**Kick-off memo: arc welding arm**

We supply machine builders who fit robots into their own welding cells. They need a floor-mounted six-axis arc welding arm that comes with wire feeder and MIG torch. Plan on 300 a year.

What it must do:

- Carry 6 kg at the flange and reach 1.4 m from the waist axis to the wrist centre.
- Turn at 130°/s or more at waist, shoulder and elbow, and at 300°/s in the wrist.
- Travel: waist ±150°; shoulder 130° forward and 80° back from upright; elbow 65° down and 125° up from square; bare wrist ±160° roll, ±120° bend, ±300° twist.
- Return to a taught point within ±0.1 mm.
- Weigh no more than 210 kg with its welding gear, for the builders' hoists.
- Feed 1.2 mm wire at up to 350 A, with the welding circuit insulated from the arm.
- Work in spatter and grinding dust.

What it must fit:

- The cell's 30 mm steel bed plate, with four M16 threads on a 300 mm square and two 10 mm locating pins at (160, -110) and (-160, 110) mm from the waist axis, seen from above.
- Tools to ISO 9409-1-40-4-M6.
- A 220 V three-phase supply, with motors totalling 4,150 W. Drives, controller and welding source stand in cabinets of their own.

What the builders insist on:

- A runaway at full speed and load must be stopped mechanically on the three main axes.
- The arm still knows its position after its cabinet has been unplugged.
- A wrist motor can be changed in the cell without dismantling the wrist.

We have turning, milling, grinding, gear cutting, sheet metal, welding and assembly in house. Outside suppliers cover iron and light-alloy castings, forgings, extrusions, mouldings, rubber, printed parts, heat treatment, finishing and electronics.

---

**What the load asks of each axis**

I start with the arm stretched out level, 6 kg on the flange. Link lengths of 570 mm for the lower arm and 656 mm for the forearm, with the forearm 140 mm above the elbow axis and the shoulder 160 mm in front of the waist, reach 160 + 570 + √(140² + 656²) = 1,401 mm.

My mass estimates are 19 kg for the lower arm, 29 kg for the elbow with its feeder, 11 kg for the forearm and 3.5 kg for the bare wrist. With the forearm level, the elbow holds (29 × 0.05 + 11 × 0.45 + 3.5 × 0.72 + 6 × 0.79) × 9.81 = 134 N m. Tipped down, the feeder's weight comes forward and I estimate 150 N m. The shoulder then holds (19 × 0.285 + 49.5 × 0.57) × 9.81 + 150 = 480 N m.

**Where the drives and the feeder go**

A parallel link would let the elbow motor sit low. But such a linkage locks when its crank comes in line with the arm, so it gives less than 180° of elbow travel, and the brief asks for 190°. The elbow motor therefore rides at the elbow.

A forked lower arm would load both sides evenly. The shoulder drive, however, measures 261 mm from output face to the back of its motor, and the fork would have to span all of it. I use one hollow beam on the robot's right and let the motors stand out on the left. The beam also takes the harness.

The feeder could stand by the base, but the torch cable would then follow the whole arm and three more joints. On the elbow it takes roughly 50 N m of the shoulder's torque, which the shoulder can spare.

**Waist, shoulder and elbow**

The waist must turn ±150° with fourteen leads and hoses through it. An in-line motor would fill the axis and push them outside. I take a hollow cycloidal reducer of 32.54:1 and set the motor 110 mm to the side, with a module 2 pair of 24 and 86 teeth: 116.6:1 in all. A fixed steel tube keeps the harness off the turning shaft. Both wheels are thinned by 0.08 mm, so the mesh has 0.16 mm of play at 86 mm radius. Behind the reducer that is 0.16/86/32.54 × 1,401 = 0.08 mm in total at the wrist.

Shoulder and elbow use cycloidal reducers of 121:1 and 105:1, with motors of 1.5 kW and 750 W. Their continuous ratings are 600 and 167 N m, set by the reducers, against the 480 and 150 N m needed. The elbow has the thinner margin.

The shoulder's twelve M10 screws sit on a 110 mm circle. At 30 kN each and a friction of 0.15 they hold 12 × 30,000 × 0.15 × 0.055 = 2,970 N m, against a peak of 1,500.

**The links**

At 300 a year, sand castings suit these shapes: patterns and cores give hollow links with bosses where I want them, and only joints, seats and holes are machined. Base and turret are iron, since their weight loads no lifting axis. The links from the lower arm outward are A356 aluminium, treated to T6.

The lower arm is a closed box with walls of 7 mm on its two broad sides. Its narrowest closed section is about 140 by 78 mm, with a modulus near 105,000 mm³. The full 1,500 N m puts 14 MPa on it, against about 60 MPa that sand-cast A356-T6 bears in fatigue, so stiffness and castable walls set this section, not strength. The open pockets at the hubs have still to be calculated.

**A slim wrist**

Putting the twist motor in the wrist body fails on length. Motor, reducer and input take 102 + 30 + 20 = 152 mm, and there are 122 mm between the bend axis and the tool flange. Both 100 W motors therefore lie across the forearm and drive by belts. The twist passes the bend axis through a cross shaft and mitre gears, and the controller must correct for the coupling.

Strain wave units of 50:1 end all three wrist axes:

- Bend: 6 × 9.81 × 0.136 = 8 N m, plus about 2 N m for the wrist itself, against 16 rated.
- Roll: the same 10 N m with the wrist bent square, against 36 rated.
- Twist: rated at 11 N m, which holds 6 kg up to 187 mm off the flange's axis.

The roll unit is hollow. Its input shaft turns at 340/6 × 50 = 2,830 rpm round the wrist's leads, so an aluminium tube that turns with the forearm runs inside it, and a printed guard covers it outside.

**Harness and welding current**

From a clamp under the base's deck the harness lies in a loose turn, so that 1.1 m of it shares the waist's twist. It rises through the tube, leaves the turret in a 42 mm conduit and runs up inside the beam. The leads for the waist and shoulder motors branch off in the turret.

The feeder stands on a 12 mm laminate plate, with an acetal liner over the earthed screws and shoulder bushes round its own. A 2.5 mm sleeve parts the torch from its holder, and an insulating coupling carries the wire conduit. That conduit is 1.9 m long, against an estimated 1.83 m in the lowest forward pose. A margin of 4% on an estimate is thin, so the length must be tried in that pose before release.

A small battery board on the connector plate feeds all six encoders, so the turn counts survive an unplugged cabinet. It sits outside the plate under its own lid, and its cell is changed with the 220 V room shut.

**Stopping a runaway**

On the waist, a dog with polyurethane buffers meets a screwed-on steel post at 171.5° each way. The post is soft S355 and is meant to bend and be replaced. I estimate 275 J for the moving masses in the worst runaway. The motor's push while the post bends, 1,225 N m with the drive held to the axis's peak rating but about 2,500 N m at its full 24 A, adds to that, and the post must be checked with it before release.

The shoulder and elbow have 16 mm soft pins in buffer sleeves. They are meant to bend, at an estimated 320 N m at the root, before a casting breaks; what the castings bear there isn't shown yet. The shoulder's forward pin meets the beam's lug at 136.6° of lean, since at about 140° the elbow would reach a flat bed plate. The pins end a slow overrun only. The drives' push at the axes' peak ratings, 1,500 N m at the shoulder and 412 N m at the elbow, brings about 115 and 90 N m to their roots, but in a runaway the moving arm's energy comes on top. Before release both axes need stops, and castings behind them, that catch a runaway at full speed and load on test, the shoulder's forward one past 130° of lean but before the elbow reaches the bed plate. The energy of each axis's worst runaway, and the load that its castings must then bear, have still to be worked out. The model doesn't have these stops yet.

**Making and servicing it**

Sheet covers and steel plates are laser-cut; shafts and flanges are turned. Motors, reducers, bearings, belts, feeder and torch are bought.

The turret, with its reducer, is lowered onto the base and screwed from inside the drum. The shoulder drive and beam follow, then the elbow, built on a bench. The forearm goes on bare, so that a long driver reaches its eight M5 screws. The wrist is built in it, and the harness, covers and welding gear come last.

The bend and twist motors each sit on a slotted plate under a cover of the forearm. Six cover screws, three plate screws and two plugs free either one, and its belt slides off with it because the two pulleys have their single flanges on opposite sides. The roll motor comes out behind the elbow cap; the wrist's leads, unplugged behind the elbow's side cover and drawn back, free its belt. Gauge holes and notches at each zero let the axis be set again.

**Check against the brief**

- Payload and reach: met on static torque; 1,401 mm. A load standing well in front of the flange uses up the elbow's and the bend axis's margin first.
- Speed: met by gearing; 150, 160 and 170°/s on the main axes against 130, and 340, 340 and 520°/s in the wrist against 300. The motors then turn at up to 3,230 of their 4,000 rpm and 4,530 of their 6,000 rpm.
- Travel: met, with 5° or more to spare each way; waist ±170°, shoulder 135° and 90°, elbow 75° and 144°, bare wrist ±180°, ±140° and ±360°. Torch and cable leave less, and over a flat bed plate the elbow would touch down at about 140° of forward lean, which is why the shoulder's travel ends at 135°.
- Repeatability: to be tested.
- Mass: met by estimate against the 210 kg allowed. The links add up to 184 kg, which is 20 kg over my own budget of 164 kg. To be weighed.
- Bed plate and tool flange: met; four 18 mm holes on a 300 mm square, two 10 mm pin holes at the brief's places, and four M6 threads on a 40 mm circle.
- Supply: met; 220 V and 4,150 W.
- Wire and current: the torch is rated at 350 A and its tip bored 1.3 mm for the wire. The duty cycle at that current, for the torch and the 13 mm lead under the hood, is to be settled with their suppliers; feeding through every pose is to be tested.
- Insulation: provided at feeder, wire and torch; to be tested.
- Spatter and dust: covers, seals and gaskets are in place, but torch cable, wire conduit and some motor leads hang outside. To be tested.
- Runaway: waist to be recalculated with the motor's push, then tested. Shoulder and elbow **missed**: at full speed they rely on brakes and the controller's limits.
- Position after unplugging: provided; to be tested.
- Wrist motor change: met; all three come out with the wrist left whole.

design.py (build123d, millimetres) builds the pieces and their assembly, and ends with product, the parts list, where each made piece names the folder of its shop programs. Its other words: bodies: what moves as one, the first standing still; joins: how the copies of a body hold; joints: a tree, each at 0 in the pose drawn; couples: gears, screws, belts and cables; cables: drawn only; order: each copy with the way it comes from, and how far; show: about six seconds of the product at work; stands: false if it is held, hung or bolted down; mounted: what a wall, door or bench holds; part_of: the larger machine; carries: the load of its use; yearly: how many are made in a year; spec: the ratings, loads, sizes and flows of such a product; drives: what moves each axis; tools: tool points with their payload; unit: two parts of one bought reducer or screw. Part 1 of 6:

FILE: design.py
"""Six-axis arc welding arm: 6 kg at 1.4 m, with wire feeder and MIG torch."""

from collections import namedtuple
from functools import cache
from math import acos, asin, atan2, copysign, cos, degrees, hypot, pi, radians, sin, sqrt, tan

from build123d import *


# ---------------------------------------------------------------- Axes
SHOULDER_OUT, SHOULDER_HIGH = 160, 535
LOWER_ARM, ELBOW_OFFSET, FOREARM, WRIST = 570, 140, 656, 136
WAIST_TURN, ARM_LEAN, FOREARM_RISE, WRIST_DROP = -52.5, 21.5, 27.5, 3
BED_PLATE = 30  # the cell's steel plate, which lies on the floor; the base stands on it and the anchors are screwed into it

# Each link's own frame: x forward, y to the robot's left, z up.
ON_BASE = Pos(0, 0, BED_PLATE)
ON_TURRET = ON_BASE * Rot(0, 0, WAIST_TURN)
ON_ARM = ON_TURRET * Pos(SHOULDER_OUT, 0, SHOULDER_HIGH) * Rot(0, -ARM_LEAN, 0)
ON_ELBOW = ON_ARM * Pos(0, 0, LOWER_ARM) * Rot(0, ARM_LEAN - FOREARM_RISE, 0)
ON_FOREARM = ON_ELBOW * Pos(0, 0, ELBOW_OFFSET)
ON_WRIST = ON_FOREARM * Pos(FOREARM, 0, 0) * Rot(0, WRIST_DROP, 0)
FORWARD, BACK, LEFT, RIGHT, UP, DOWN = (1, 0, 0), (-1, 0, 0), (0, 1, 0), (0, -1, 0), (0, 0, 1), (0, 0, -1)

# ---------------------------------------------------------------- Shop standards
DRAFT = 1.5
PLAY = 0.04  # off a spigot's diameter
TIGHT = 0.01  # on a bearing journal, k5, or a dowel, m6
SEAT_TIGHT = 0.01  # off a bearing seat, M7
SLIDING, FLOAT = 0.02, 0.5  # a floating bearing has one ring pressed; the other slides, on a g6 journal or in an H7 seat, with this room at its end
PIN_TIGHT = 0.02  # off a stop pin's hole
SEAL_TIGHT = 0.3  # on a shaft seal's rubber case
END_FLOAT = 0.1  # of a shaft between two trapped bearings
O_CORD, O_RECESS = 2, 1.5  # an O-ring is squeezed 25%
GASKET_SHEET, GASKET = 1, 0.8  # free and fitted
LEAD_IN = 0.5
EDGE_BREAK = 0.3  # on the square edges that milling leaves on the links; scraped by hand where the chamfer mill has no room
STOCK = 3  # on the machined faces of castings
DRILL_POINT = 140
FLAT = 0.5  # depth of a set screw's flat
DOWEL, DOWEL_SUNK, SMALL_DOWEL, SMALL_DOWEL_SUNK = 6, 6, 4, 5
DIAMOND_LAND, DIAMOND_ANGLE = 1, 30  # of a diamond pin's head
DIAMOND_COLLAR, DIAMOND_RECESS, DIAMOND_TIGHT = 1.9, 2, 0.015  # its collar's thickness, the depth of the recess for it, and the oversize of its shank, n6
ZERO_PIN = 6  # at an axis's zero a gauge pin or key of this size enters both links
TOOLING_HOLE = 8  # reamed with a casting's first seat, for the pins or fitted screws of the next fixture
Thread = namedtuple("Thread", "pitch core clearance head key counterbore")
METRIC = {3: Thread(0.5, 2.5, 3.4, 5.5, 2.5, 6.5), 4: Thread(0.7, 3.3, 4.5, 7, 3, 8), 5: Thread(0.8, 4.2, 5.5, 8.5, 4, 10),
          6: Thread(1, 5, 6.6, 10, 5, 11), 8: Thread(1.25, 6.8, 9, 13, 6, 15), 10: Thread(1.5, 8.5, 11, 16, 8, 18),
          16: Thread(2, 14, 18, 24, 14, 26)}

# ---------------------------------------------------------------- Drives, with the usual mountings of their frame sizes
Servo = namedtuple("Servo", "frame length flange corner pilot pilot_high circle bolt shaft shaft_long")
SERVO_1500 = Servo(130, 172, 12, 166, 110, 5, 145, 8, 22, 55)
SERVO_750 = Servo(130, 128, 12, 166, 110, 5, 145, 8, 22, 55)
SERVO_200 = Servo(60, 116, 7, 80, 50, 3, 70, 4, 14, 30)
SERVO_100 = Servo(40, 102, 5, 54, 30, 2.5, 46, 4, 8, 25)
FIN_ROOT, FIN_TIP, FINS, TIE_BOLT_RADIUS, TIE_BOLT_ANGLE = 69, 74, 48, 78, 60
SHAFT_SHOULDER, SHAFT_TAPPED, INPUT_SLEEVE, MOTOR_WALL = 6, 22, 35, 18

Key = namedtuple("Key", "wide long shaft_deep hub_deep")  # DIN 6885 A; all 8 mm shafts take the 3 mm key that the servo motors come with
KEY_6, KEY_5, KEY_3 = Key(6, 36, 3.5, 2.8), Key(5, 12, 3, 2.3), Key(3, 12, 1.8, 1.4)
# The hollow J4 shaft's wall can't take the 10 mm key of its size, so both of its hubs are ordered with this special keyway. The motor's peak torque puts 16 MPa on it.
J4_KEY = KEY_3
MOTOR_KEY_AT, KEYWAY_TOP, SET_SCREW_LONG = 31, SERVO_1500.shaft / 2 + KEY_6.hub_deep, 5

Cycloid = namedtuple("Cycloid", "outside spigot output length flange_front flange_back hollow sun planet gear_room post_circle case_circle case_bolts case_size out_circle out_bolts")
CYCLOID_J1 = Cycloid(222, 182, 150, 68, 31, 55, 63, 76, 46, 0, 112, 204, 8, 10, 116, 9)
CYCLOID_J2 = Cycloid(183, 150, 130, 70, 20, 42, 38, 17, 51, 8, 80, 168, 16, 8, 110, 12)
CYCLOID_J3 = Cycloid(145, 120, 100, 65, 18, 38, 38, 15, 39, 8, 68, 133, 16, 6, 68, 6)
CRANK, CYCLOID_PINS = 12, 40  # the spur stage of J2 and J3, module 1, lies on the output side, beyond the motor's shaft

Wave = namedtuple("Wave", "outside spigot output length flange_front flange_back hollow input_long case_circle case_bolts out_circle out_bolts out_size dowel_circle")
WAVE_25 = Wave(110, 86, 70, 46, 14, 24, 29, 20, 100, 12, 54, 8, 5, 54)
WAVE_17 = Wave(79, 60, 44, 30, 14, 22, 0, 20, 71, 6, 24, 6, 4, 34)

Bearing = namedtuple("Bearing", "bore outside wide")
B6812, B6907, B6811, B6201, B6000 = Bearing(60, 78, 10), Bearing(35, 55, 10), Bearing(55, 72, 9), Bearing(12, 32, 10), Bearing(10, 26, 8)
B6705, TUBE_SEAL, CROSS_SEAL = Bearing(25, 32, 4), Bearing(48, 62, 8), Bearing(14, 26, 7)
DECK_O_RING, HUB_O_RING, NOSE_O_RING = 96, 42, 56

MODULE, PINION_TEETH, GEAR_TEETH, BACKLASH = 2, 24, 86, 0.08
J1_MOTOR_OUT = MODULE * (PINION_TEETH + GEAR_TEETH) / 2
MITRE_MODULE, MITRE_TEETH, MITRE_MOUNT, MITRE_FRONT, MITRE_KEY, MITRE_SCREW = 1.25, 20, 28, 9, 20, 22
BELT_PITCH, BELT_WIDE, BELT_BACK, CORD_LINE = 5, 9, 1.7, 0.57  # HTD 5M
PULLEY_HUB, PULLEY_LONG, PULLEY_KEY = 6, 19, 7.5
MOTOR_TEETH, J4_TEETH, J5_TEETH, J6_TEETH = 20, 32, 30, 20
J4_CENTRES, J5_CENTRES, J6_CENTRES = 66.8, 174.8, 250  # belts of 265, 475 and 600

# ---------------------------------------------------------------- Harness
POWER, ENCODER = 0, 1
LEADS = {(3, POWER): 8, (1, POWER): 9, (2, POWER): 9, "gas": 6, (2, ENCODER): 6, (6, ENCODER): 5, (1, ENCODER): 6, (6, POWER): 5, (4, ENCODER): 5, (3, ENCODER): 5,
         (4, POWER): 5, (5, POWER): 5, (5, ENCODER): 5, "control": 6}  # diameters, by axis and kind, as they lie from the bundle's core outward
ARM_LEADS = [(3, POWER), (4, ENCODER), (6, POWER), (4, POWER), (3, ENCODER), "control", (5, POWER), (5, ENCODER), "gas", (6, ENCODER)]
WAIST_LAYERS, ARM_LAYER, WRIST_SQUARE, BATTERY_LAYER, BATTERY_PAIR = (12, 28), 22, 6, 6, 2
LEAD_TIGHT, SQUEEZE = 0.3, 1.5  # in a rubber insert each lead's hole is so much too small, and the insert so much too large for its room
GLAND, GLAND_PITCH, GLAND_LONG, GLAND_HIGH, GLAND_BORE, GLAND_LIP, GLAND_NUT, GLAND_PASSAGE, GLAND_GRIP = 40, 1.5, 14, 10, 34, 30, 46, 55, (-15, -3)

# ---------------------------------------------------------------- Base
PLATE, PLATE_THICK, RELIEF_WIDE, RELIEF_HIGH, ANCHOR_SQUARE = 355, 22, 130, 7, 300
DRUM_FOOT, DRUM_NECK, DRUM_TOP, DRUM_WALL = 175, 170.5, 247, 7
DECK_UNDER, DECK_TOP, DECK_BOSS, J1_FACE = 172, 187, 84, 190
FLOOR_SEAT, FLOOR_COVER, FLOOR_OPENING, FLOOR_LEDGE = 10, 336, 312, 11
BASE_DOWELS, BASE_DOWEL = [(160, 110), (-160, -110)], 10  # H7, for the bed plate's locating pins
BOX_WIDE, BOX_BACK, BOX_TOP, BOX_WALL = 210, 262, 174, 8  # connector box
BOX_WINDOW, BOX_MIDDLE = (174, 140), 91
STOP_PAD, STOP_PAD_OUT, STOP_PAD_TOP, STOP_FLOOR = (132, 80), 234, 190, 180
STOP_FOOT, STOP_POST, STOP_POST_IN, STOP_POST_TOP, STOP_POST_ROOT = (100, 46, 16), (15, 20), 182, 243, 6.5
J1_ZERO_OUT, J1_ZERO_ANGLE, J1_ZERO_TOP = 196, 70, 218
SOCKET_SPOTS, SOCKET_CUTOUT, SOCKET_HOLES, SOCKET_DEEP, SOCKET_LEVERS = [(-22, 50), (-22, -10)], (86, 35), (103, 32), 12, 57  # size 16 B housings
CONNECTOR_PLATE, CONNECTOR_THICK, UNION, UNION_SPOT, SPACER_HOLE = (208, 162), 4, 12, (72, 54), 4.2
EARTH_SPOT, FRAME_EARTH_SPOT, LUG, LUG_LONG, LOCK_WASHER, EARTH_WASHER, EARTH_NUT = (56, 12), (45, -54), 1, 16, 0.6, 1, 4.7
DRAIN_OUT, DRAIN_SPOT, DRAIN_TUBE, DRAIN_FITTING_LONG = 44.5, (72, -22), 8, 20
BOARD, BOARD_SPOT, BOARD_HOLES, BOARD_PLUG, CELL_HOLDER, SPACER = (130, 32, 1.6), (-11, -60), (120, 22), (42, 0), 2, 6
LID, LID_SPOT, LID_WALL, LID_EARS, LID_FOAM, LID_GASKET = (160, 40, 34), (0, BOARD_SPOT[1]), 2.5, (182, 12), 2, 1.4
LID_GROMMET, LID_GROMMET_SPOT = 14, (66, -58)
J1_TUBE_BORE, J1_TUBE_SEAT, J1_TUBE_COLLAR, J1_TUBE_TOP, CLAMP_LONG = 42, 52, 74, 318, 20
SADDLE, SADDLE_BORE, SADDLE_SPOT = (70, 30, 52), 40, (-10, -98)  # the harness's clamp under the deck

# ---------------------------------------------------------------- Turret
TURRET_UNDER = J1_FACE + CYCLOID_J1.flange_back
SKIRT_R, SKIRT_UNDER = 206, 249
SKIRT = [(0, TURRET_UNDER), (130, TURRET_UNDER), (140, SKIRT_UNDER), (SKIRT_R, SKIRT_UNDER), (SKIRT_R, 272, 14), (170, 277), (0, 277)]
SKIRT_ROOM = [(113, 240), (196, 240), (196, 265, 7), (166, 269, 6), (152, 292, 6), (100, 292, 5), (100, 274, 5), (113, 271, 5)]
# Pedestal sections: height, back, front, right, left, fullness, and how far the rib under the shoulder stands out.
PEDESTAL = [(266, -190, 196, -184, 190, 2, 3), (290, -174, 177, -160, 172, 2, 11), (320, -170, 174, -148, 162, 2.1, 10),
            (350, -160, 180, -118, 135, 2.4, 7), (380, -130, 200, -72, 100, 3), (410, -72, 228, -45, 77, 4)]
PEDESTAL_BLEND = [(272, -193, 196, -189, 192, 2, 3), (281, -178, 182, -166, 177, 2, 9), (296, -171, 174, -156, 169, 2, 11)]  # into the skirt
PEDESTAL_RIDGE, PEDESTAL_RIB = 409, 315
PEDESTAL_ROOM = [(300, -163, 166, -146, 160, 2), (320, -161, 165, -137, 152, 2.1), (350, -149, 170, -103, 122, 2.4),
                 (375, -124, 186, -66, 94, 2.9), (400, -72, 207, -40, 73, 3.6)]
SHOULDER_R, SHOULDER_RIGHT, SHOULDER_LEFT, J2_FACE = 113, -55, 12, -77
SHOULDER_SIDE = [(-72, 345, 10), (150, 345, 10), (SHOULDER_OUT, SHOULDER_HIGH, SHOULDER_R), (8, 492, -32), (-72, 450, 10)]
SHOULDER_ROOM = [(-73, 355, 5), (150, 355, 5), (170, 451, 5), (-73, 451, 5)]
TUB, TUB_RIGHT, TUB_LEFT = [(-166, 268), (20, 268), (20, 381), (-166, 381, 14)], -106, 33
MOTOR_BAY, J1_PAD_WIDE, J1_PAD_TOP, J1_PAD_OUT = (82, 302), 140, 322, 188
CABLE_BOX_AT, CABLE_BOX_TILT, CABLE_BOX_SIDE = (71, 408), 37, -170
CABLE_BOX = [(0, -61), (0, 47), (-19, 61), (-132, 61, 10), (-154, 0, 30), (-132, -61, 10)]
CABLE_BOX_ROOM = [(-9, -52, 22), (-9, 52, 30), (-124, 52, 24), (-142, 0, 20), (-98, -52, 16)]
CONDUIT_PLATE, CONDUIT_PLATE_AT, CONDUIT, CONDUIT_OUT = (108, 62), -7, 42, -138
ZERO_LUG, J2_ZERO_OUT, ZERO_BOSS = [(148, 630), (182, 630), (182, 668, 4), (148, 668, 4)], 122, 20
EYE_SPOTS = [(0, -10), (0, 10)]
J2_TOOLING_CIRCLE = 204
GEAR_CHAMBER_TOP, GEAR_UNDER, GEAR_WIDE, GEAR_BORE, SUN_FLANGE = 290, 267, 14, 66, 96
PINION_UNDER, PINION_WIDE, PINION_HUB, PINION_POCKET = 265, 18, 36, 60
J2_BUFFERS, J2_BUFFER_FACE, J2_BUFFER_LONG, BUFFER, BUFFER_BOSS = [(191, 400), (-10, 450)], -58, 16, 22, 30
STOP_PIN, J2_PIN_SUNK, J3_PIN_SUNK = 16, 24, 50
DOG_OUT, DOG, DOG_TONGUE, DOG_BUFFER, DOG_BUFFER_LONG, DOG_BUFFER_DOWN = 190, (22, 54, 32), 20, 20, 10, 21
DOG_FOOT, DOG_SUNK, DOG_CORNER, DOG_STUD = 10, 6, 6, 6  # the foot lies in a pocket of the skirt, which takes the blow
SHIELD_FRONT, SHIELD_BACK, SHIELD_FOOT, SHIELD_TOP, SHIELD_FLANGE, SHIELD_THICK, SHIELD_BEND = 12, -96, 280, 692, 42, 5, 8
COUPLING, COUPLING_AT, COUPLING_LONG, WIRE_CONDUIT = (40, 40, 25), (-14, 672), 72, 8
GROMMET, GROMMET_WALL, TURRET_GROMMET_AT = 36, 8, (-112, TUB_LEFT, 342)
TURRET_LEADS, ELBOW_LEADS = [(6, -6, 9), (-6, -6, 6), (-6, 6, 9), (6, 6, 6)], [(5, 0, 8), (-5, 0, 5)]  # x, z and diameter in the grommets

# ---------------------------------------------------------------- Lower arm
ARM_PARTING, ARM_INNER, HUB_FACE, LUG_FACE, ARM_EDGE, ELBOW_HUB_R, J3_FACE = -87, -77, -57, -60, 7, 76, -62
ARM_SIDE = [(0, 0, SHOULDER_R + 1), (164, 134, -90), (270, 490, -200), (0, LOWER_ARM, ELBOW_HUB_R + 1), (-270, 490, -200), (-164, 134, -90)]
ARM_BOW = [(-70, -130), (-70, 660), (-118, 660), (-157, 455, 80), (-157, 185, 200), (-131, -10, 200), (-131, -130)]
ARM_ROOM = [(-63, 98, 14), (63, 98, 14), (61, 505, 14), (-61, 505, 14)]
ARM_ROOM_BOW = [(-84, 90), (-84, 510), (-139, 510), (-150, 455), (-150, 185), (-137, 90)]
SHOULDER_POCKET = [(0, 0, 68), (12, 108, 15), (-12, 108, 15)]
ELBOW_POCKET = [(0, 0, 50), (0, -80, 23)]
J2_WEB, J3_WEB, HUB_PLATE, HUB_PLATE_TOP = 15, 27, 3, 92
ARM_PILOT_PLAY = 0.2  # more than the gantry's scatter. These pilots only lead the hubs on: dowel and screws fix them, and the link's length is calibrated
CONDUIT_Y, CONDUIT_CLAMPS_AT, CONDUIT_CLAMP, CONDUIT_CLAMP_WIDE = -116, (148, 446), 50, 14  # in the beam
STOP_LUGS, STOP_LUG_WIDE = [(50, 88, 136), (-58, 84, 186)], 20  # middle, from, to; on the beam's inner side
J3_STOP_ANGLES, J3_LUG_OUT, J3_ZERO_OUT, J3_ZERO_ANGLE = (-77, 146), 100, 92, 216

# ---------------------------------------------------------------- Elbow housing
SLAB_HALF, J3_MOTOR_FACE, J3_BOSS_R, J3_BOSS_FACE = 41, 34, 82, -55
RIB_FOOT, RIB_ANGLE, RIB_LONG = (72, -87), 57.5, 215
RIB_TOP = (RIB_FOOT[0] + RIB_LONG * cos(radians(RIB_ANGLE)), RIB_FOOT[1] + RIB_LONG * sin(radians(RIB_ANGLE)))
SLAB = [(*RIB_FOOT, 6), (*RIB_TOP, 6), (150, 130, 6), (-30, 130, 6), (-44, 72, 6), (-86, 40, 60), (-86, -87, 80)]
SLAB_ROOM = [(68, -72, 6), (172, 91, 6), (120, 120, 6), (20, 120, 6)]
RIB_COVER, RIB_COVER_UP, RIB_WINDOW = (174, 72), 92, (100, 44)
BARREL_R, BULGE_R, BARREL_BACK, BARREL_FRONT, ELBOW_WALL, BULKHEAD = 72, 54, -50, 118, 7, 18
NOSE_R, NOSE_FRONT, J4_FACE = 75, 220, 221
SIDE_BOX, SIDE_BOX_AT, SIDE_BOX_OUT = (100, 128), (90, 162), -102
FITTING_SPOT, GAS_SPOT, SIGNAL_SPOT, SIGNAL_PLUG, SIGNAL_PLUG_LONG = (4, -24), (24, 34), (-2, 32), 16, 100
BOX_LUG = [(104, 88, 4), (136, 88, 4), (136, 110, 4), (104, 110, 4)]
J3_BUFFER_AT, J3_BUFFER_LONG = (55, J3_BOSS_FACE, 74), 40
FEEDER_PADS, FEEDER_PAD, FEEDER_FLOOR = (14, 128), (26, 84), 236
CAP_DEEP, CAP_EDGE, CAP_FLUTE, COVER_WALL = 88, 36, 7.5, 4
J4_WINDOW, MOTOR_PLATE, J4_PULLEY_BACK = 66, 4, -60
J4_SHAFT, J4_SHAFT_BORE, J4_TUBE, J4_TUBE_BORE, J4_TUBE_BACK, CABLE_WAY = 38, 28, 26, 22, -84, -48
J4_TUBE_FRONT, GUARD_BORE, GUARD_WALL, GUARD_FLANGE = 332, 43, 2.5, 4
COUPLER, COUPLER_LONG, COUPLERS_AT, COUPLER_UP = 14, 36, (90, 110), 33
WRIST_COUPLERS_AT, WRIST_COUPLER_ANGLES = 34, (90, 150, 210, 270)
J4_FLANGE_THICK, J4_PILOT, NECK_BORE = 8, 40, 72
ZERO_PAD, ZERO_PAD_OUT, NOSE_PAD_AT, NECK_PAD_AT = (18, 16), 80, 207, 242
J4_PLATE = [(-31, -47, 4), (12, -47, 6), (32, -30, 6), (32, 30, 6), (12, 47, 6), (-31, 47, 4)]
ELBOW_GROMMET_AT = (104, SLAB_HALF, 44)
J3_TOOLING_OUT, J3_TOOLING_ANGLES, TOOLING_LUG, ZERO_RELIEF = 98, (160, 255), 20, 16

# ---------------------------------------------------------------- Forearm and wrist
FOREARM_BACK = J4_FACE + J4_FLANGE_THICK
NECK_R, NECK_SEAT, NECK_WASHER = 76, 272, 1
NECK = [(0, FOREARM_BACK), (NECK_R, FOREARM_BACK), (NECK_R, NECK_SEAT + 1, 3), (50, NECK_SEAT + 8, 8), (48, 310, 40), (52, 372), (0, 372)]
NECK_RIB = [(250, -68), (286, -68, 8), (352, -48), (352, 48), (286, 68, 8), (250, 68)]
NECK_SIDE_RIB = [(250, -72), (290, -72, 8), (314, -50), (314, 50), (290, 72, 8), (250, 72)]
FOREARM_R, FOREARM_HALF, FOREARM_REAR, FOREARM_WALL = 55, 56, 366, 7
FORK_HALF, FORK_ROOT, FORK_WALL, TINE_SLOT, TINE_SLOT_AT = 41, 534, 16, (66, 11), (582, -34)
COVER_DEEP, COVER_LIP, COVER_CROWN, COVER_SCREW_OUT, COVER_SCREWS_AT = 35, 7, 35, 48, (453, 553)
WRIST_HALF, WRIST_R, WRIST_BLOCK, WRIST_NOSE, WRIST_NOSE_R = 38, 46, 64, 100, 40
SEAT_SPIGOT, SEAT_COLLAR, SEAT_LIP, SLEEVE_BORE, SLEEVE_PILOT, J5_ZERO = 34, 59, 2, 27, 5, (32, 32)
SEAT_CIRCLE, SUPPORT_SUNK = 46, 2.5
WRIST_PLATE = [(-23, -40, 4), (2, -40, 6), (45, -10, 6), (45, 10, 6), (2, 40, 6), (-23, 40, 4)]
TOOL_FLANGE, TOOL_FLANGE_THICK, TOOL_CIRCLE, TOOL_RECESS, TOOL_RECESS_DEEP = 50, 14, 40, 25, 6  # ISO 9409-1-40-4-M6

# ---------------------------------------------------------------- Welding gear
FEEDER_PLATE, FEEDER_PLATE_AT, WASHER, WASHER_THICK = (246, 236, 12), (74, 10), 18, 1.6
FEEDER_FOOT, FEEDER_AT = (170, 170, 8), (45, 20)
LINER, LINER_AT, BUSH, BUSH_COLLAR = (196, 180), (50, 22), 9, 3  # they part the live feeder from all screws
HOOD_BACK, HOOD_FRONT, HOOD_HIGH, HOOD_LEFT, HOOD_THICK, SHEET, SHEET_CORNER = -52, 197, 252, 138, 3, 2, 4
BRACKET_BACK, BRACKET_FRONT, BRACKET_FOOT, BRACKET_HIGH, BRACKET_THICK = 0, 148, 38, 92, 4
HOOD_SOCKET_AT, HOOD_SOCKET, HOOD_BUTTON_AT = (83, 312), 34, (165, 292)
WIRE_LINE, FEEDER_INLET, FEEDER_OUTLET, PRESSURE_POSTS, KNOB_UNDER, VALVE_HIGH = (50, 355), -44, 150, (-12, 114), 422, 44
TORCH_PIN, PLUG_BACK, PLUG_LATCH, PLUG_SECTIONS = 10, 22, 142, [(0, 32), (40, 37), (125, 37), (168, 27)]
TORCH_CABLE, SLEEVE_RADIUS, SLEEVE_DROOP, SLEEVE_RIBS, RIB_PITCH = 16, 70, 32, 15, 8
MOUNT_R, MOUNT_BACK, MOUNT_FRONT, MOUNT_LUG = 31, 126, 148, (32, 70)
TORCH_AT, TORCH_TILT, ROD, ROD_UNDER, ROD_BACK = (290, 0, 169), 15, 16, -57, -88
TORCH_ARM_WIDE, EYE_LONG, EYE_HALF = 26, 20, 14
HOLDER_THICK, HOLDER_WIDE, HOLDER_UNDER, CAP_HIGH, TORCH_GRIP, CLAMP_GAP = 34, 46, -71, 20, 26, 1
TORCH_BACK, NUT_FRONT, TORCH_NECK, NECK_BEND, NECK_RADIUS, NECK_STRAIGHT = 96, 20, 14, 40, 70, 42
NOZZLE, RING_AT, DIFFUSER_AT, NOZZLE_AT, NOZZLE_END = 20, 28, 39, 52, 130
GAS_WAY, TIP_AT, TORCH_KEY, TORCH_CORE, TORCH_COLLAR = 6, 90, 4, 21, 4


# ================================================================ Modelling aids
def facing(origin, way):
    """A work plane at origin that looks along way."""
    return Plane(origin, LEFT if way in (FORWARD, BACK) else FORWARD, way)


def beside(plane, x=0, y=0, z=0, turn=0):
    """The plane moved in its own coordinates, and turned about its normal."""
    return Plane(plane.location * Pos(x, y, z) * Rot(0, 0, turn))


def over(plane):
    """The plane turned over about its x axis."""
    return Plane(plane.origin, plane.x_dir, -plane.z_dir)


def polar(radius, angle):
    return radius * cos(radians(angle)), radius * sin(radians(angle))


def ring(circle, count, start=0):
    return [polar(circle / 2, start + 360 * k / count) for k in range(count)]


def corners(long, wide, x=0, y=0):
    return [(x + i * long / 2, y + j * wide / 2) for i, j in ((-1, -1), (1, -1), (1, 1), (-1, 1))]


def outline(points):
    """A sketch through corners (x, y) or (x, y, radius)."""
    with BuildSketch() as sketch:
        with BuildLine():
            Polyline([p[:2] for p in points], close=True)
        make_face()
        for x, y, radius in (p for p in points if len(p) == 3):
            fillet(sketch.vertices().sort_by_distance((x, y, 0))[0], radius)
    return sketch.sketch


def oblong(long, wide, radius=0, x=0, y=0):
    return outline([(*p, radius) if radius else p for p in corners(long, wide, x, y)])


def discs(d, spots=((0, 0),)):
    with BuildSketch() as sketch:
        with Locations(*spots):
            Circle(d / 2)
    return sketch.sketch


def slot(long, wide):
    """A slot along y with round ends."""
    with BuildSketch() as sketch:
        SlotOverall(long, wide, rotation=90)
    return sketch.sketch


def wrap(circles):
    """A sketch drawn taut, anticlockwise, round circles (x, y, radius); a negative radius is a hollow."""
    runs = []
    for (ax, ay, ar), (bx, by, br) in zip(circles, circles[1:] + circles[:1]):
        out = Vector(polar(1, degrees(atan2(by - ay, bx - ax) - acos((ar - br) / hypot(bx - ax, by - ay)))))
        runs.append((Vector(ax, ay) + out * ar, Vector(bx, by) + out * br))
    with BuildSketch() as sketch:
        with BuildLine():
            for (start, end), (following, _) in zip(runs, runs[1:] + runs[:1]):
                Line(start, end)
                TangentArc(end, following, tangent=end - start)
        make_face()
    return sketch.sketch


def pierced(blank, *holes):
    with BuildSketch() as flat:
        add(blank)
        for hole in holes:
            add(hole, mode=Mode.SUBTRACT)
    return flat.sketch


def smaller(circles, by):
    return [(x, y, r - by) for x, y, r in circles]


def pad(sketch, plane, deep, draft=0, edge=0, mode=Mode.ADD):
    """Extrudes the sketch from the plane, with draft and a rounded far edge."""
    with BuildPart() as prism:
        extrude(sketch, deep, dir=UP, taper=draft)
        if edge:
            fillet(prism.edges().group_by(Axis.Z)[-1], edge)
    add(prism.part.moved(plane.location), mode=mode)


def cut(sketch, plane, deep):
    pad(sketch, plane, deep, mode=Mode.SUBTRACT)


def blend(radius):
    """Fillets the seam that the last feature left."""
    fillet(edges(Select.NEW), radius)


def both_sides(sketch, right, left, edge=0, draft=DRAFT):
    """Extrudes a side view to the right and the left of the parting plane, y = 0."""
    with BuildPart() as halves:
        pad(sketch, Plane.XZ, right, draft, edge)
        pad(sketch.mirror(Plane.XZ), over(Plane.XZ), left, draft, edge)
    add(halves.part)


def turned(profile, plane=Plane.XY, mode=Mode.ADD):
    """Revolves a profile of (radius, height) about the plane's normal."""
    revolve(outline(profile).moved(plane.location * Plane.XZ.location), Axis(plane.origin, plane.z_dir), mode=mode)


def barrel(d, start, end, plane=Plane.XY, bore=0, mode=Mode.ADD):
    turned([(bore / 2, start), (d / 2, start), (d / 2, end), (bore / 2, end)], plane, mode)


def section(z, back, front, right, left, fullness, rib=0):
    """A superelliptic level section that is longest at y = 0."""
    points = []
    for k in range(24):
        c, s = polar(1, 15 * k)
        reach = (abs(c) ** fullness + abs(s) ** fullness) ** (-1 / fullness)
        out = rib * (15 * k == PEDESTAL_RIB)
        points.append(((back + front) / 2 + ((front - back) / 2 * reach + out) * c, ((left if s > 0 else -right) * reach + out) * s, z))
    return Face(Wire([Edge.make_spline(points[6:] + points[:6], periodic=True, parameters=list(range(25)))]))


def lathe_profile(outside, inside=()):
    """Profile of a turned piece from steps (diameter, from, to), with a lead-in on every outer corner."""
    def side(steps, way):
        points = []
        for k, (d, start, end) in enumerate(steps):
            r, eased = d / 2, d / 2 - way * LEAD_IN
            opens = k == 0 or way * (d - steps[k - 1][0]) > 2 * LEAD_IN
            closes = k == len(steps) - 1 or way * (d - steps[k + 1][0]) > 2 * LEAD_IN
            points += [(eased, start), (r, start + LEAD_IN)] if opens else [(r, start)]
            points += [(r, end - LEAD_IN), (eased, end)] if closes else [(r, end)]
        return points
    return side(outside, 1), side(inside, -1) or [(0, outside[0][1]), (0, outside[-1][2])]


def lathe(outside, inside=(), mode=Mode.ADD):
    outer, inner = lathe_profile(outside, inside)
    turned(outer + inner[::-1], mode=mode)


# ---------------------------------------------------------------- Machined features
# Each lies on a plane that looks toward the tool.
Land = namedtuple("Land", "name plane sketch high", defaults=[STOCK + 1])
Bore = namedtuple("Bore", "name plane d deep fit", defaults=[True])
Holes = namedtuple("Holes", "name plane spots d deep kind")  # drilled, tapped, reamed or counterbored


def pilot_drill(holes):
    """Diameter and full depth of the drill that makes or precedes these holes."""
    if holes.kind == "tapped":
        return METRIC[holes.d].core, holes.deep + 2 * METRIC[holes.d].pitch
    return (round(holes.d - 0.2, 1), holes.deep + 1) if holes.kind == "reamed" else (holes.d, holes.deep)


def machine(features):
    """Cuts lands, bores and holes out of the part that is being built."""
    for f in features:
        if isinstance(f, Land):
            cut(f.sketch, f.plane, f.high)
        elif isinstance(f, Bore):
            mouth = [(f.d / 2, -LEAD_IN), (f.d / 2 + LEAD_IN, 0)] if f.fit else [(f.d / 2, 0)]
            turned([(0, 0), (0, -f.deep), *[(f.d / 2, -f.deep)] * (f.deep > LEAD_IN), *mouth], f.plane, Mode.SUBTRACT)
        else:
            d, deep = pilot_drill(f)
            point = 0 if f.kind == "counterbored" else d / 2 / tan(radians(DRILL_POINT / 2))
            step = [(d / 2, -f.deep), (f.d / 2, -f.deep)] if d < f.d else []
            with BuildPart() as hole:
                turned([(0, 0), (0, -deep - point), (d / 2, -deep), *step, (f.d / 2, 0)])
            add([hole.part.moved(f.plane.location * Pos(*spot)) for spot in f.spots], mode=Mode.SUBTRACT)


class Bolts(namedtuple("Bolts", "name size long plane spots grip standard", defaults=["ISO4762"])):
    """A screwed joint. The plane is the face with the threads and looks toward the heads."""

    def tapped(self):
        return Holes(self.name, self.plane, self.spots, self.size, self.long - self.grip + 2 * METRIC[self.size].pitch, "tapped")

    def drilled(self, below_head=0):
        return Holes(self.name, self.plane.offset(self.grip - below_head), self.spots, METRIC[self.size].clearance, self.grip - below_head + 1, "drilled")

    def drilled_from_joint(self):
        return Holes(self.name, over(self.plane), [(x, -y) for x, y in self.spots], METRIC[self.size].clearance, self.grip + 1, "drilled")

    def counterbored(self, deep, d=None, washer=0):
        return Holes(self.name, self.plane.offset(self.grip + deep), self.spots, d or METRIC[self.size].counterbore, deep + washer, "counterbored")

    def clearance(self):
        return discs(METRIC[self.size].clearance, self.spots)

    def on(self, plane):
        return self._replace(plane=plane)

    def heads(self):
        return [self.plane.location * Pos(x, y, self.grip) for x, y in self.spots]


def motor_bolts(name, servo, plane, long):
    return Bolts(name, servo.bolt, long, over(plane), ring(servo.circle, 4, 45), servo.flange)


def case_bolts(name, unit, plane, long):
    return Bolts(name, unit.case_size, long, plane.offset(-unit.flange_back), ring(unit.case_circle, unit.case_bolts, 180 / unit.case_bolts), unit.flange_back - unit.flange_front)


def carrier_spots(unit):
    return ring(unit.out_circle, unit.out_bolts, 90)


def dowel_spot(unit):
    return polar(unit.out_circle / 2, 90 + 180 / unit.out_bolts)


def dowel_hole(plane, spot, deep=8):
    return Holes("dowel", plane, [spot], DOWEL, deep, "reamed")


def wave_dowel(unit):
    return polar(unit.dowel_circle / 2, 180 + 540 / unit.out_bolts)


def small_dowel_hole(plane, deep=SMALL_DOWEL_SUNK + 1):
    return Holes("dowel", plane, [(0, 0)], SMALL_DOWEL, deep, "reamed")


def diamond_seat(output, spot):
    """Where a diamond pin stands on a link: it looks into the reducer, with its relief toward the pilot's axis."""
    return over(beside(output, *spot, turn=degrees(atan2(spot[1], spot[0]))))


def collar_recess(seat, d):
    return Holes("diamond pin", seat, [(0, 0)], d + 3, DIAMOND_RECESS, "counterbored")


def zero_hole(plane, deep=10):
    return Holes("zero pin", plane, [(0, 0)], ZERO_PIN, deep, "reamed")


def zero_notch(floor, long, high):
    """A slot along the floor's x for the gauge key."""
    return Land("zero notch", beside(floor, turn=90), slot(long + ZERO_PIN, ZERO_PIN), high)


def key_seat(key, shaft, along, plane=Plane.XY):
    """The floor of a keyway on the +x side of a shaft that runs along the plane's normal."""
    return Plane(plane.location * facing((shaft / 2 - key.shaft_deep, 0, along), FORWARD).location)


def keyway(key, shaft, along):
    return Land("keyway", key_seat(key, shaft, along), slot(key.long, key.wide), key.shaft_deep + 0.1)


def hub_keyway(key, bore, start, end):
    top = bore / 2 + key.hub_deep
    cut(oblong(top, key.wide, 0, top / 2), Plane.XY.offset(start), end - start)


def o_ring_recess(plane, bore, round_spigot=False):
    """A step in a joint's face; round a spigot it is wider, so that the ring fills it to 78%."""
    return Bore("O-ring recess", plane, bore + O_CORD * (2.7 if round_spigot else 2), O_RECESS, False)


def stop_pin_cuts(seats, sunk):
    return [cut for seat in seats for cut in (Holes("buffer seat", seat.offset(12), [(0, 0)], BUFFER_BOSS, 12, "counterbored"),
                                             Holes("stop pin", seat, [(0, 0)], STOP_PIN - PIN_TIGHT, sunk, "reamed"))]


def grease_port(plane, deep):
    """Spot face, M10 thread and passage for a grease plug."""
    return [Holes("grease port", plane.offset(8), [(0, 0)], 18, 8, "counterbored"), Holes("grease port", plane, [(0, 0)], 10, 11, "tapped"),
            Holes("grease passage", plane, [(0, 0)], 6.8, deep, "drilled")]


# ================================================================ Where each lead lies in its bundle's section: as far as the turret, on to the elbow, through J4
WAIST_PLACES = dict(zip(LEADS, ring(WAIST_LAYERS[0], 3) + ring(WAIST_LAYERS[1], len(LEADS) - 3)))
ARM_PLACES = dict(zip(ARM_LEADS, [(0, 0)] + ring(ARM_LAYER, len(ARM_LEADS) - 1, 45)))
WRIST_PLACES = dict(zip([(6, ENCODER), (5, POWER), (5, ENCODER), (6, POWER)], corners(WRIST_SQUARE, WRIST_SQUARE)))
BATTERY_PLACES = ring(BATTERY_LAYER, 6)

# ================================================================ Where the units sit, in their links' frames
# A reducer's plane is its output face, a motor's its flange; both look along the drive.
J1_UNIT = facing((0, 0, J1_FACE), DOWN)
J1_MOTOR = facing((0, J1_MOTOR_OUT, J1_PAD_TOP), DOWN)
J2_UNIT = facing((SHOULDER_OUT, J2_FACE, SHOULDER_HIGH), RIGHT)
J2_HUB = facing((0, J2_FACE, 0), RIGHT)
J2_MOTOR = beside(facing((SHOULDER_OUT, SHOULDER_LEFT, SHOULDER_HIGH), RIGHT), turn=90)
J3_UNIT = facing((0, J3_FACE, 0), RIGHT)
J3_HUB = facing((0, J3_FACE, LOWER_ARM), RIGHT)
J3_MOTOR = facing((0, J3_MOTOR_FACE, 0), RIGHT)
J4_UNIT = facing((J4_FACE, 0, ELBOW_OFFSET), FORWARD)
ELBOW_REAR = facing((BARREL_BACK, 0, ELBOW_OFFSET), BACK)
J4_MOTOR = beside(ELBOW_REAR, J4_CENTRES)
FOREARM_FOOT = facing((FOREARM_BACK, 0, 0), FORWARD)
RIGHT_SIDE, LEFT_SIDE = facing((0, -FOREARM_HALF, 0), RIGHT), facing((0, FOREARM_HALF, 0), LEFT)
J5_MOTOR, J6_MOTOR = beside(RIGHT_SIDE, FOREARM - J5_CENTRES), beside(LEFT_SIDE, FOREARM - J6_CENTRES)
J5_HUB = facing((0, 3 - WRIST_HALF, 0), LEFT)
J5_UNIT = beside(J5_HUB, FOREARM)
SEAT_FACE = facing((0, WRIST_HALF, 0), LEFT)
J6_UNIT = facing((WRIST - TOOL_FLANGE_THICK, 0, 0), FORWARD)
TOOL_FACE = facing((WRIST, 0, 0), FORWARD)
TORCH = Pos(TORCH_AT) * Rot(0, TORCH_TILT, 0)

DECK_FACE = facing((0, 0, DECK_UNDER), DOWN)
J1_DRAIN, SADDLE_FACE = beside(DECK_FACE, y=-DRAIN_OUT), beside(DECK_FACE, *SADDLE_SPOT)
FLOOR_FACE, DOG_SEAT = facing((0, 0, FLOOR_SEAT), DOWN), facing((DOG_OUT, 0, SKIRT_UNDER + DOG_SUNK), DOWN)
J2_STOPS, J3_STOP = [facing((x, J2_BUFFER_FACE, z), RIGHT) for x, z in J2_BUFFERS], facing(J3_BUFFER_AT, RIGHT)
CONNECTOR_FACE = facing((0, BOX_BACK, BOX_MIDDLE), LEFT)
CONNECTOR_OUTSIDE = CONNECTOR_FACE.offset(GASKET + CONNECTOR_THICK)
BOARD_PLANE, LID_FACE = beside(CONNECTOR_OUTSIDE, *BOARD_SPOT, SPACER), beside(CONNECTOR_OUTSIDE, *LID_SPOT)
STOP_SEAT, SADDLE_SPLIT = facing((0, STOP_POST_IN, STOP_FLOOR), UP), SADDLE_FACE.offset(SADDLE[2] / 2)
BEAM_FLOOR = facing((0, ARM_ROOM_BOW[0][0], 0), LEFT)
CABLE_BOX_MIDDLE = beside(Plane.XZ, *CABLE_BOX_AT, turn=CABLE_BOX_TILT)
CABLE_COVER_FACE = CABLE_BOX_MIDDLE.offset(-CABLE_BOX_SIDE)
CONDUIT_FACE = Plane(CABLE_BOX_MIDDLE.offset(-CONDUIT_OUT).origin, CABLE_BOX_MIDDLE.y_dir, CABLE_BOX_MIDDLE.x_dir)
SHIELD_FACE = facing((0, J1_PAD_OUT, 0), LEFT)
RIB_WAY = Vector(cos(radians(RIB_ANGLE)), 0, sin(radians(RIB_ANGLE)))
RIB_FACE = Plane(Vector(RIB_FOOT[0], 0, RIB_FOOT[1]) + RIB_WAY * RIB_COVER_UP, RIB_WAY, Vector(LEFT).cross(RIB_WAY)).offset(-2)
SIDE_BOX_FACE = facing((SIDE_BOX_AT[0], SIDE_BOX_OUT, SIDE_BOX_AT[1]), RIGHT)
FEEDER_BED = Plane.XY.offset(FEEDER_FLOOR + FEEDER_PLATE[2])
HOOD_FACE = facing((0, FEEDER_PLATE_AT[1] - FEEDER_PLATE[1] / 2, 0), RIGHT)
J1_PORT, J2_PORT = beside(SHIELD_FACE, 24, -303), facing((SHOULDER_OUT - 28, -7, SHOULDER_HIGH + 104), UP)
EYE_PAD = facing((-56, -22, 460), UP)
COUPLING_FACE = beside(SHIELD_FACE, COUPLING_AT[0], -COUPLING_AT[1], SHIELD_THICK)
WIRE_INLET = facing(COUPLING_FACE.offset(COUPLING[2] / 2).origin, BACK)
J3_PORT, WRIST_PORT = facing((20, 11, RIB_FOOT[1] + 2), DOWN), facing((0, 0, WRIST_R - 3), UP)
SKIRT_ZERO, J3_ZERO = polar(J1_ZERO_OUT, J1_ZERO_ANGLE + 90), polar(J3_ZERO_OUT, J3_ZERO_ANGLE)
COUPLER_SEATS = [facing((x, 0, ELBOW_OFFSET + COUPLER_UP), RIGHT) for x in COUPLERS_AT]
WRIST_COUPLER_SEATS = [beside(facing((WRIST_COUPLERS_AT, 0, ELBOW_OFFSET), FORWARD), *polar(COUPLER_UP, angle), turn=angle - 90) for angle in WRIST_COUPLER_ANGLES]
J1_DIAMOND = diamond_seat(J1_UNIT, dowel_spot(CYCLOID_J1))
NECK_DOWEL, ARM_DOWELS = (55, 0), [facing((MOUNT_FRONT, y, 54), FORWARD) for y in (-8, 8)]

# ---------------------------------------------------------------- Screwed joints: cap screws are class 12.9 and take threadlocker; the earth screws are zinc plated 8.8, on serrated washers
# In and on aluminium they are tightened to 3 N m (M4), 6 N m (M5) and 10 N m (M6). The sheet covers lie on flange sealant.
# So do the J5 reducer's output face and the J5 clamp ring, whose screws pass through the floor of the greased gear room.
ANCHORS = Bolts("Anchor screw", 16, 50, Plane.XY, corners(ANCHOR_SQUARE, ANCHOR_SQUARE), PLATE_THICK - 2)
FLOOR_BOLTS = Bolts("Floor cover screw", 4, 8, FLOOR_FACE, ring((FLOOR_COVER + FLOOR_OPENING) / 2, 8, 22.5), SHEET)
SADDLE_BOLTS = Bolts("Cable clamp screw", 5, 60, SADDLE_FACE, ring(SADDLE[0] - 16, 2), SADDLE[2])
STOP_BOLTS = Bolts("Stop post screw", 10, 30, STOP_SEAT, [(-36, 32), (36, 32)], STOP_FOOT[2])
J1_CARRIER_BOLTS = Bolts("J1 carrier screw", 10, 35, J1_UNIT, carrier_spots(CYCLOID_J1), J1_FACE - DECK_UNDER)
J2_CARRIER_BOLTS = Bolts("J2 carrier screw", 10, 35, J2_HUB, carrier_spots(CYCLOID_J2), J2_WEB + HUB_PLATE)
J3_CARRIER_BOLTS = Bolts("J3 carrier screw", 10, 45, J3_HUB, carrier_spots(CYCLOID_J3), J3_WEB + HUB_PLATE)
J1_CASE_BOLTS = case_bolts("J1 case screw", CYCLOID_J1, J1_UNIT, 40)
J2_CASE_BOLTS = case_bolts("J2 case screw", CYCLOID_J2, J2_UNIT, 35)
J3_CASE_BOLTS = case_bolts("J3 case screw", CYCLOID_J3, J3_UNIT, 35)
J1_MOTOR_BOLTS = motor_bolts("J1 motor screw", SERVO_1500, J1_MOTOR, 25)
J2_MOTOR_BOLTS = motor_bolts("J2 motor screw", SERVO_1500, J2_MOTOR, 22)  # their holes stop short of the grease room
J3_MOTOR_BOLTS = motor_bolts("J3 motor screw", SERVO_750, J3_MOTOR, 30)
J4_MOTOR_BOLTS = motor_bolts("J4 motor screw", SERVO_200, J4_MOTOR, 12)
J5_MOTOR_BOLTS = motor_bolts("J5 motor screw", SERVO_100, J5_MOTOR, 10)
J6_MOTOR_BOLTS = motor_bolts("J6 motor screw", SERVO_100, J6_MOTOR, 10)
GEAR_BOLTS = Bolts("Centre gear screw", 6, 20, Plane.XY.offset(GEAR_UNDER), ring(82, 6), GEAR_WIDE)
DOG_BOLTS = Bolts("Stop dog screw", 8, 25, over(DOG_SEAT), [(0, -15), (0, 15)], 15)  # spread to clear the tongue
J1_TUBE_BOLTS = Bolts("Cable tube screw", 4, 12, DECK_FACE, ring(J1_TUBE_COLLAR - 9, 3, 90), 4)
CONNECTOR_BOLTS = Bolts("Connector plate screw", 5, 12, CONNECTOR_FACE, corners(CONNECTOR_PLATE[0] - 16, CONNECTOR_PLATE[1] - 16) + ring(CONNECTOR_PLATE[0] - 16, 2), GASKET + CONNECTOR_THICK)
SOCKET_BOLTS = Bolts("Socket screw", 4, 8, CONNECTOR_OUTSIDE, [p for spot in SOCKET_SPOTS for p in corners(*SOCKET_HOLES, *spot)], 4)
EARTH_BOLT = Bolts("Earth screw", 5, 25, over(beside(CONNECTOR_FACE, *EARTH_SPOT, GASKET)), [(0, 0)], LUG + LOCK_WASHER)  # its end is the stud for the cell's earth
FRAME_EARTH_BOLT = Bolts("Frame earth screw", 5, 10, beside(DECK_FACE, *FRAME_EARTH_SPOT), [(0, 0)], LUG + LOCK_WASHER)
LID_BOLTS = Bolts("Battery lid screw", 4, 8, LID_FACE, ring(LID_EARS[0] - LID_EARS[1], 2), 4)
BOARD_BOLTS = Bolts("Board screw", 3, 6, BOARD_PLANE, corners(*BOARD_HOLES), BOARD[2])
CABLE_COVER_BOLTS = Bolts("Cable cover screw", 4, 10, CABLE_COVER_FACE, [(-9, -53), (-14, 47), (-124, 53), (-124, -53)], SHEET)
CONDUIT_BOLTS = Bolts("Conduit plate screw", 4, 10, CONDUIT_FACE, corners(CONDUIT_PLATE[0] - 14, 32, CONDUIT_PLATE_AT, -5), SHEET)
CLAMP_BOLTS = Bolts("Conduit clamp screw", 5, 16, BEAM_FLOOR, [(x, -z) for z in CONDUIT_CLAMPS_AT for x in (-16, 16)], 6)
SHIELD_BOLTS = Bolts("Shield screw", 6, 16, SHIELD_FACE, [(-38, -291), (-38, -310), (0, -300)], SHIELD_THICK)

COUPLING_BOLTS = Bolts("Coupling screw", 5, 30, COUPLING_FACE, [(-10, 18), (10, 18)], COUPLING[2])
RIB_BOLTS = Bolts("Rib cover screw", 4, 10, RIB_FACE, corners(RIB_COVER[0] - 14, RIB_COVER[1] - 14), SHEET)
SIDE_BOX_BOLTS = Bolts("Side cover screw", 4, 10, SIDE_BOX_FACE, corners(SIDE_BOX[0] - 18, SIDE_BOX[1] - 18), SHEET)
CAP_BOLTS = Bolts("Elbow cap screw", 5, 25, ELBOW_REAR, [(-44, -44), (-44, 44), (22, -58), (22, 58), (111, 0)], 14)
J4_PLATE_BOLTS = Bolts("J4 plate screw", 5, 16, J4_MOTOR, corners(24, 80, -10), MOTOR_PLATE)
J4_CASE_BOLTS = Bolts("J4 case screw", 4, 20, J4_UNIT.offset(-WAVE_25.flange_back), ring(WAVE_25.case_circle, WAVE_25.case_bolts), WAVE_25.flange_back - WAVE_25.flange_front)
GUARD_BOLTS = Bolts("Guard screw", 3, 10, over(J4_UNIT).offset(WAVE_25.length), ring(77, 3), GUARD_FLANGE)
J4_OUTPUT_BOLTS = Bolts("J4 output screw", 5, 20, Plane.YZ.offset(J4_FACE), ring(WAVE_25.out_circle, WAVE_25.out_bolts), J4_FLANGE_THICK + 3)
NECK_BOLTS = Bolts("Forearm screw", 5, 50, FOREARM_FOOT, ring(134, 8, 22.5), NECK_SEAT - FOREARM_BACK - 0.5 + NECK_WASHER)
WRIST_PLATE_SPOTS = [(-12, -33), (-12, 33), (35, 0)]
J5_PLATE_BOLTS = Bolts("J5 plate screw", 4, 12, J5_MOTOR, WRIST_PLATE_SPOTS, MOTOR_PLATE)
J6_PLATE_BOLTS = Bolts("J6 plate screw", 4, 12, J6_MOTOR, WRIST_PLATE_SPOTS, MOTOR_PLATE)
J5_CASE_BOLTS = Bolts("J5 case screw", 4, 16, over(J5_UNIT).offset(WAVE_17.flange_front), ring(WAVE_17.case_circle, WAVE_17.case_bolts, 30), WAVE_17.flange_back - WAVE_17.flange_front)
J6_CASE_BOLTS = J5_CASE_BOLTS._replace(name="J6 case screw", plane=J6_UNIT.offset(-WAVE_17.flange_back))
J5_OUTPUT_BOLTS = Bolts("J5 output screw", 4, 20, J5_HUB, ring(WAVE_17.out_circle, WAVE_17.out_bolts), 10 + SHEET)
J6_OUTPUT_BOLTS = Bolts("J6 output screw", 4, 12, J6_UNIT, J5_OUTPUT_BOLTS.spots, TOOL_FLANGE_THICK - TOOL_RECESS_DEEP - 4)  # their heads lie under the recess
SEAT_BOLTS = Bolts("Bearing seat screw", 4, 30, SEAT_FACE, ring(SEAT_CIRCLE, 4, 45), FOREARM_HALF - WRIST_HALF + SHEET)
VENT_BOLTS = Bolts("Grease screw", 4, 8, facing((72, 8 - WRIST_HALF, 0), RIGHT), [(0, -20), (0, 20)], 0)  # outlets: grease from the wrist's plug passes the mitre gears and the open J6 bearing
COVER_SPOTS = [(x, side * COVER_SCREW_OUT) for x in COVER_SCREWS_AT for side in (-1, 1)] + [(FOREARM + COVER_SCREW_OUT, 0), (FOREARM_REAR - COVER_SCREW_OUT, 0)]
RIGHT_COVER_BOLTS = Bolts("Right cover screw", 4, 16, RIGHT_SIDE, COVER_SPOTS, 8)
LEFT_COVER_BOLTS = Bolts("Left cover screw", 4, 16, LEFT_SIDE, COVER_SPOTS, 8)
TOOL_BOLTS = Bolts("Torch mount screw", 6, 16, TOOL_FACE, ring(TOOL_CIRCLE, 4, 45), 7)
TOOL_DOWEL = (0, TOOL_CIRCLE / 2)
TORCH_ARM_BOLTS = Bolts("Torch arm screw", 5, 25, facing((MOUNT_FRONT, 0, 0), BACK), [(0, -47), (0, -61)], 16)
HOLDER_BOLTS = Bolts("Holder cap screw", 5, 30, Plane.XY, corners(20, 36, -HOLDER_THICK / 2), CAP_HIGH)
EYE_BOLT = Bolts("Rod screw", 6, 8, facing((ROD_BACK + EYE_LONG / 2, 0, ROD_UNDER + EYE_HALF), UP), [(0, 0)], 8 - EYE_HALF + ROD / 2 - FLAT)
HOLDER_BOLT = Bolts("Holder screw", 6, 8, facing((-HOLDER_THICK / 2 - 2, 0, HOLDER_UNDER), DOWN), [(-7, 0), (7, 0)], 8 - ROD_UNDER + HOLDER_UNDER + ROD / 2 - FLAT)
FEEDER_PLATE_BOLTS = Bolts("Feeder plate screw", 6, 16, Plane.XY.offset(FEEDER_FLOOR), [(x, y) for x in FEEDER_PADS for y in (-30, 30)], 5.6, "ISO7380")  # low heads, shut in under the liner
FEEDER_BOLTS = Bolts("Feeder screw", 6, 25, FEEDER_BED, corners(150, 150, *FEEDER_AT), SHEET + FEEDER_FOOT[2] + BUSH_COLLAR)
VALVE_BOLTS = Bolts("Gas valve screw", 4, 12, beside(FEEDER_BED, 160, -20), [(0, -20), (0, 20)], 3)
HOOD_BOLTS = Bolts("Hood screw", 6, 16, HOOD_FACE, [(x, FEEDER_FLOOR + FEEDER_PLATE[2] / 2) for x in (58, 171)], HOOD_THICK)
BRACKET_BOLTS = Bolts("Bracket screw", 6, 16, FEEDER_BED, [(BRACKET_BACK + x, HOOD_FACE.origin.Y + 22) for x in (20, 74, 128)], BRACKET_THICK)
SOCKET_HOLE = discs(HOOD_SOCKET + 0.4, [HOOD_SOCKET_AT])
HOOD_HOLES = [HOOD_BOLTS.clearance(), SOCKET_HOLE, discs(8.4, [HOOD_BUTTON_AT])]


# ================================================================ Base
@cache
def base_body():
    with BuildPart() as body:
        turned([(0, RELIEF_HIGH), (DRUM_FOOT, RELIEF_HIGH), (DRUM_NECK, DRUM_TOP, 2), (0, DRUM_TOP)])
        pad(oblong(BOX_WIDE + 8, 160, 6, 0, BOX_BACK - 74), Plane.XY.offset(RELIEF_HIGH), BOX_TOP - RELIEF_HIGH, DRAFT, 1.5)
        blend(4)
        roof = Plane.XY.offset(BOX_TOP - 4)
        pad(oblong(*STOP_PAD, 5, 0, STOP_PAD_OUT - STOP_PAD[1] / 2), roof, STOP_PAD_TOP - roof.origin.Z, DRAFT)
        pad(oblong(40, ZERO_BOSS + 2, 5, J1_ZERO_OUT - 10), beside(roof, turn=J1_ZERO_ANGLE), J1_ZERO_TOP - roof.origin.Z, DRAFT)
        pad(oblong(PLATE, PLATE, 5), Plane.XY.offset(RELIEF_HIGH), PLATE_THICK - RELIEF_HIGH, DRAFT, 1.5)
        blend(2)
        foot = (PLATE - RELIEF_WIDE) / 2
        for x, y in corners(PLATE - foot, PLATE - foot):
            pad(oblong(foot, foot, 5, x, y), facing((0, 0, RELIEF_HIGH), DOWN), RELIEF_HIGH, DRAFT)
    return body.part
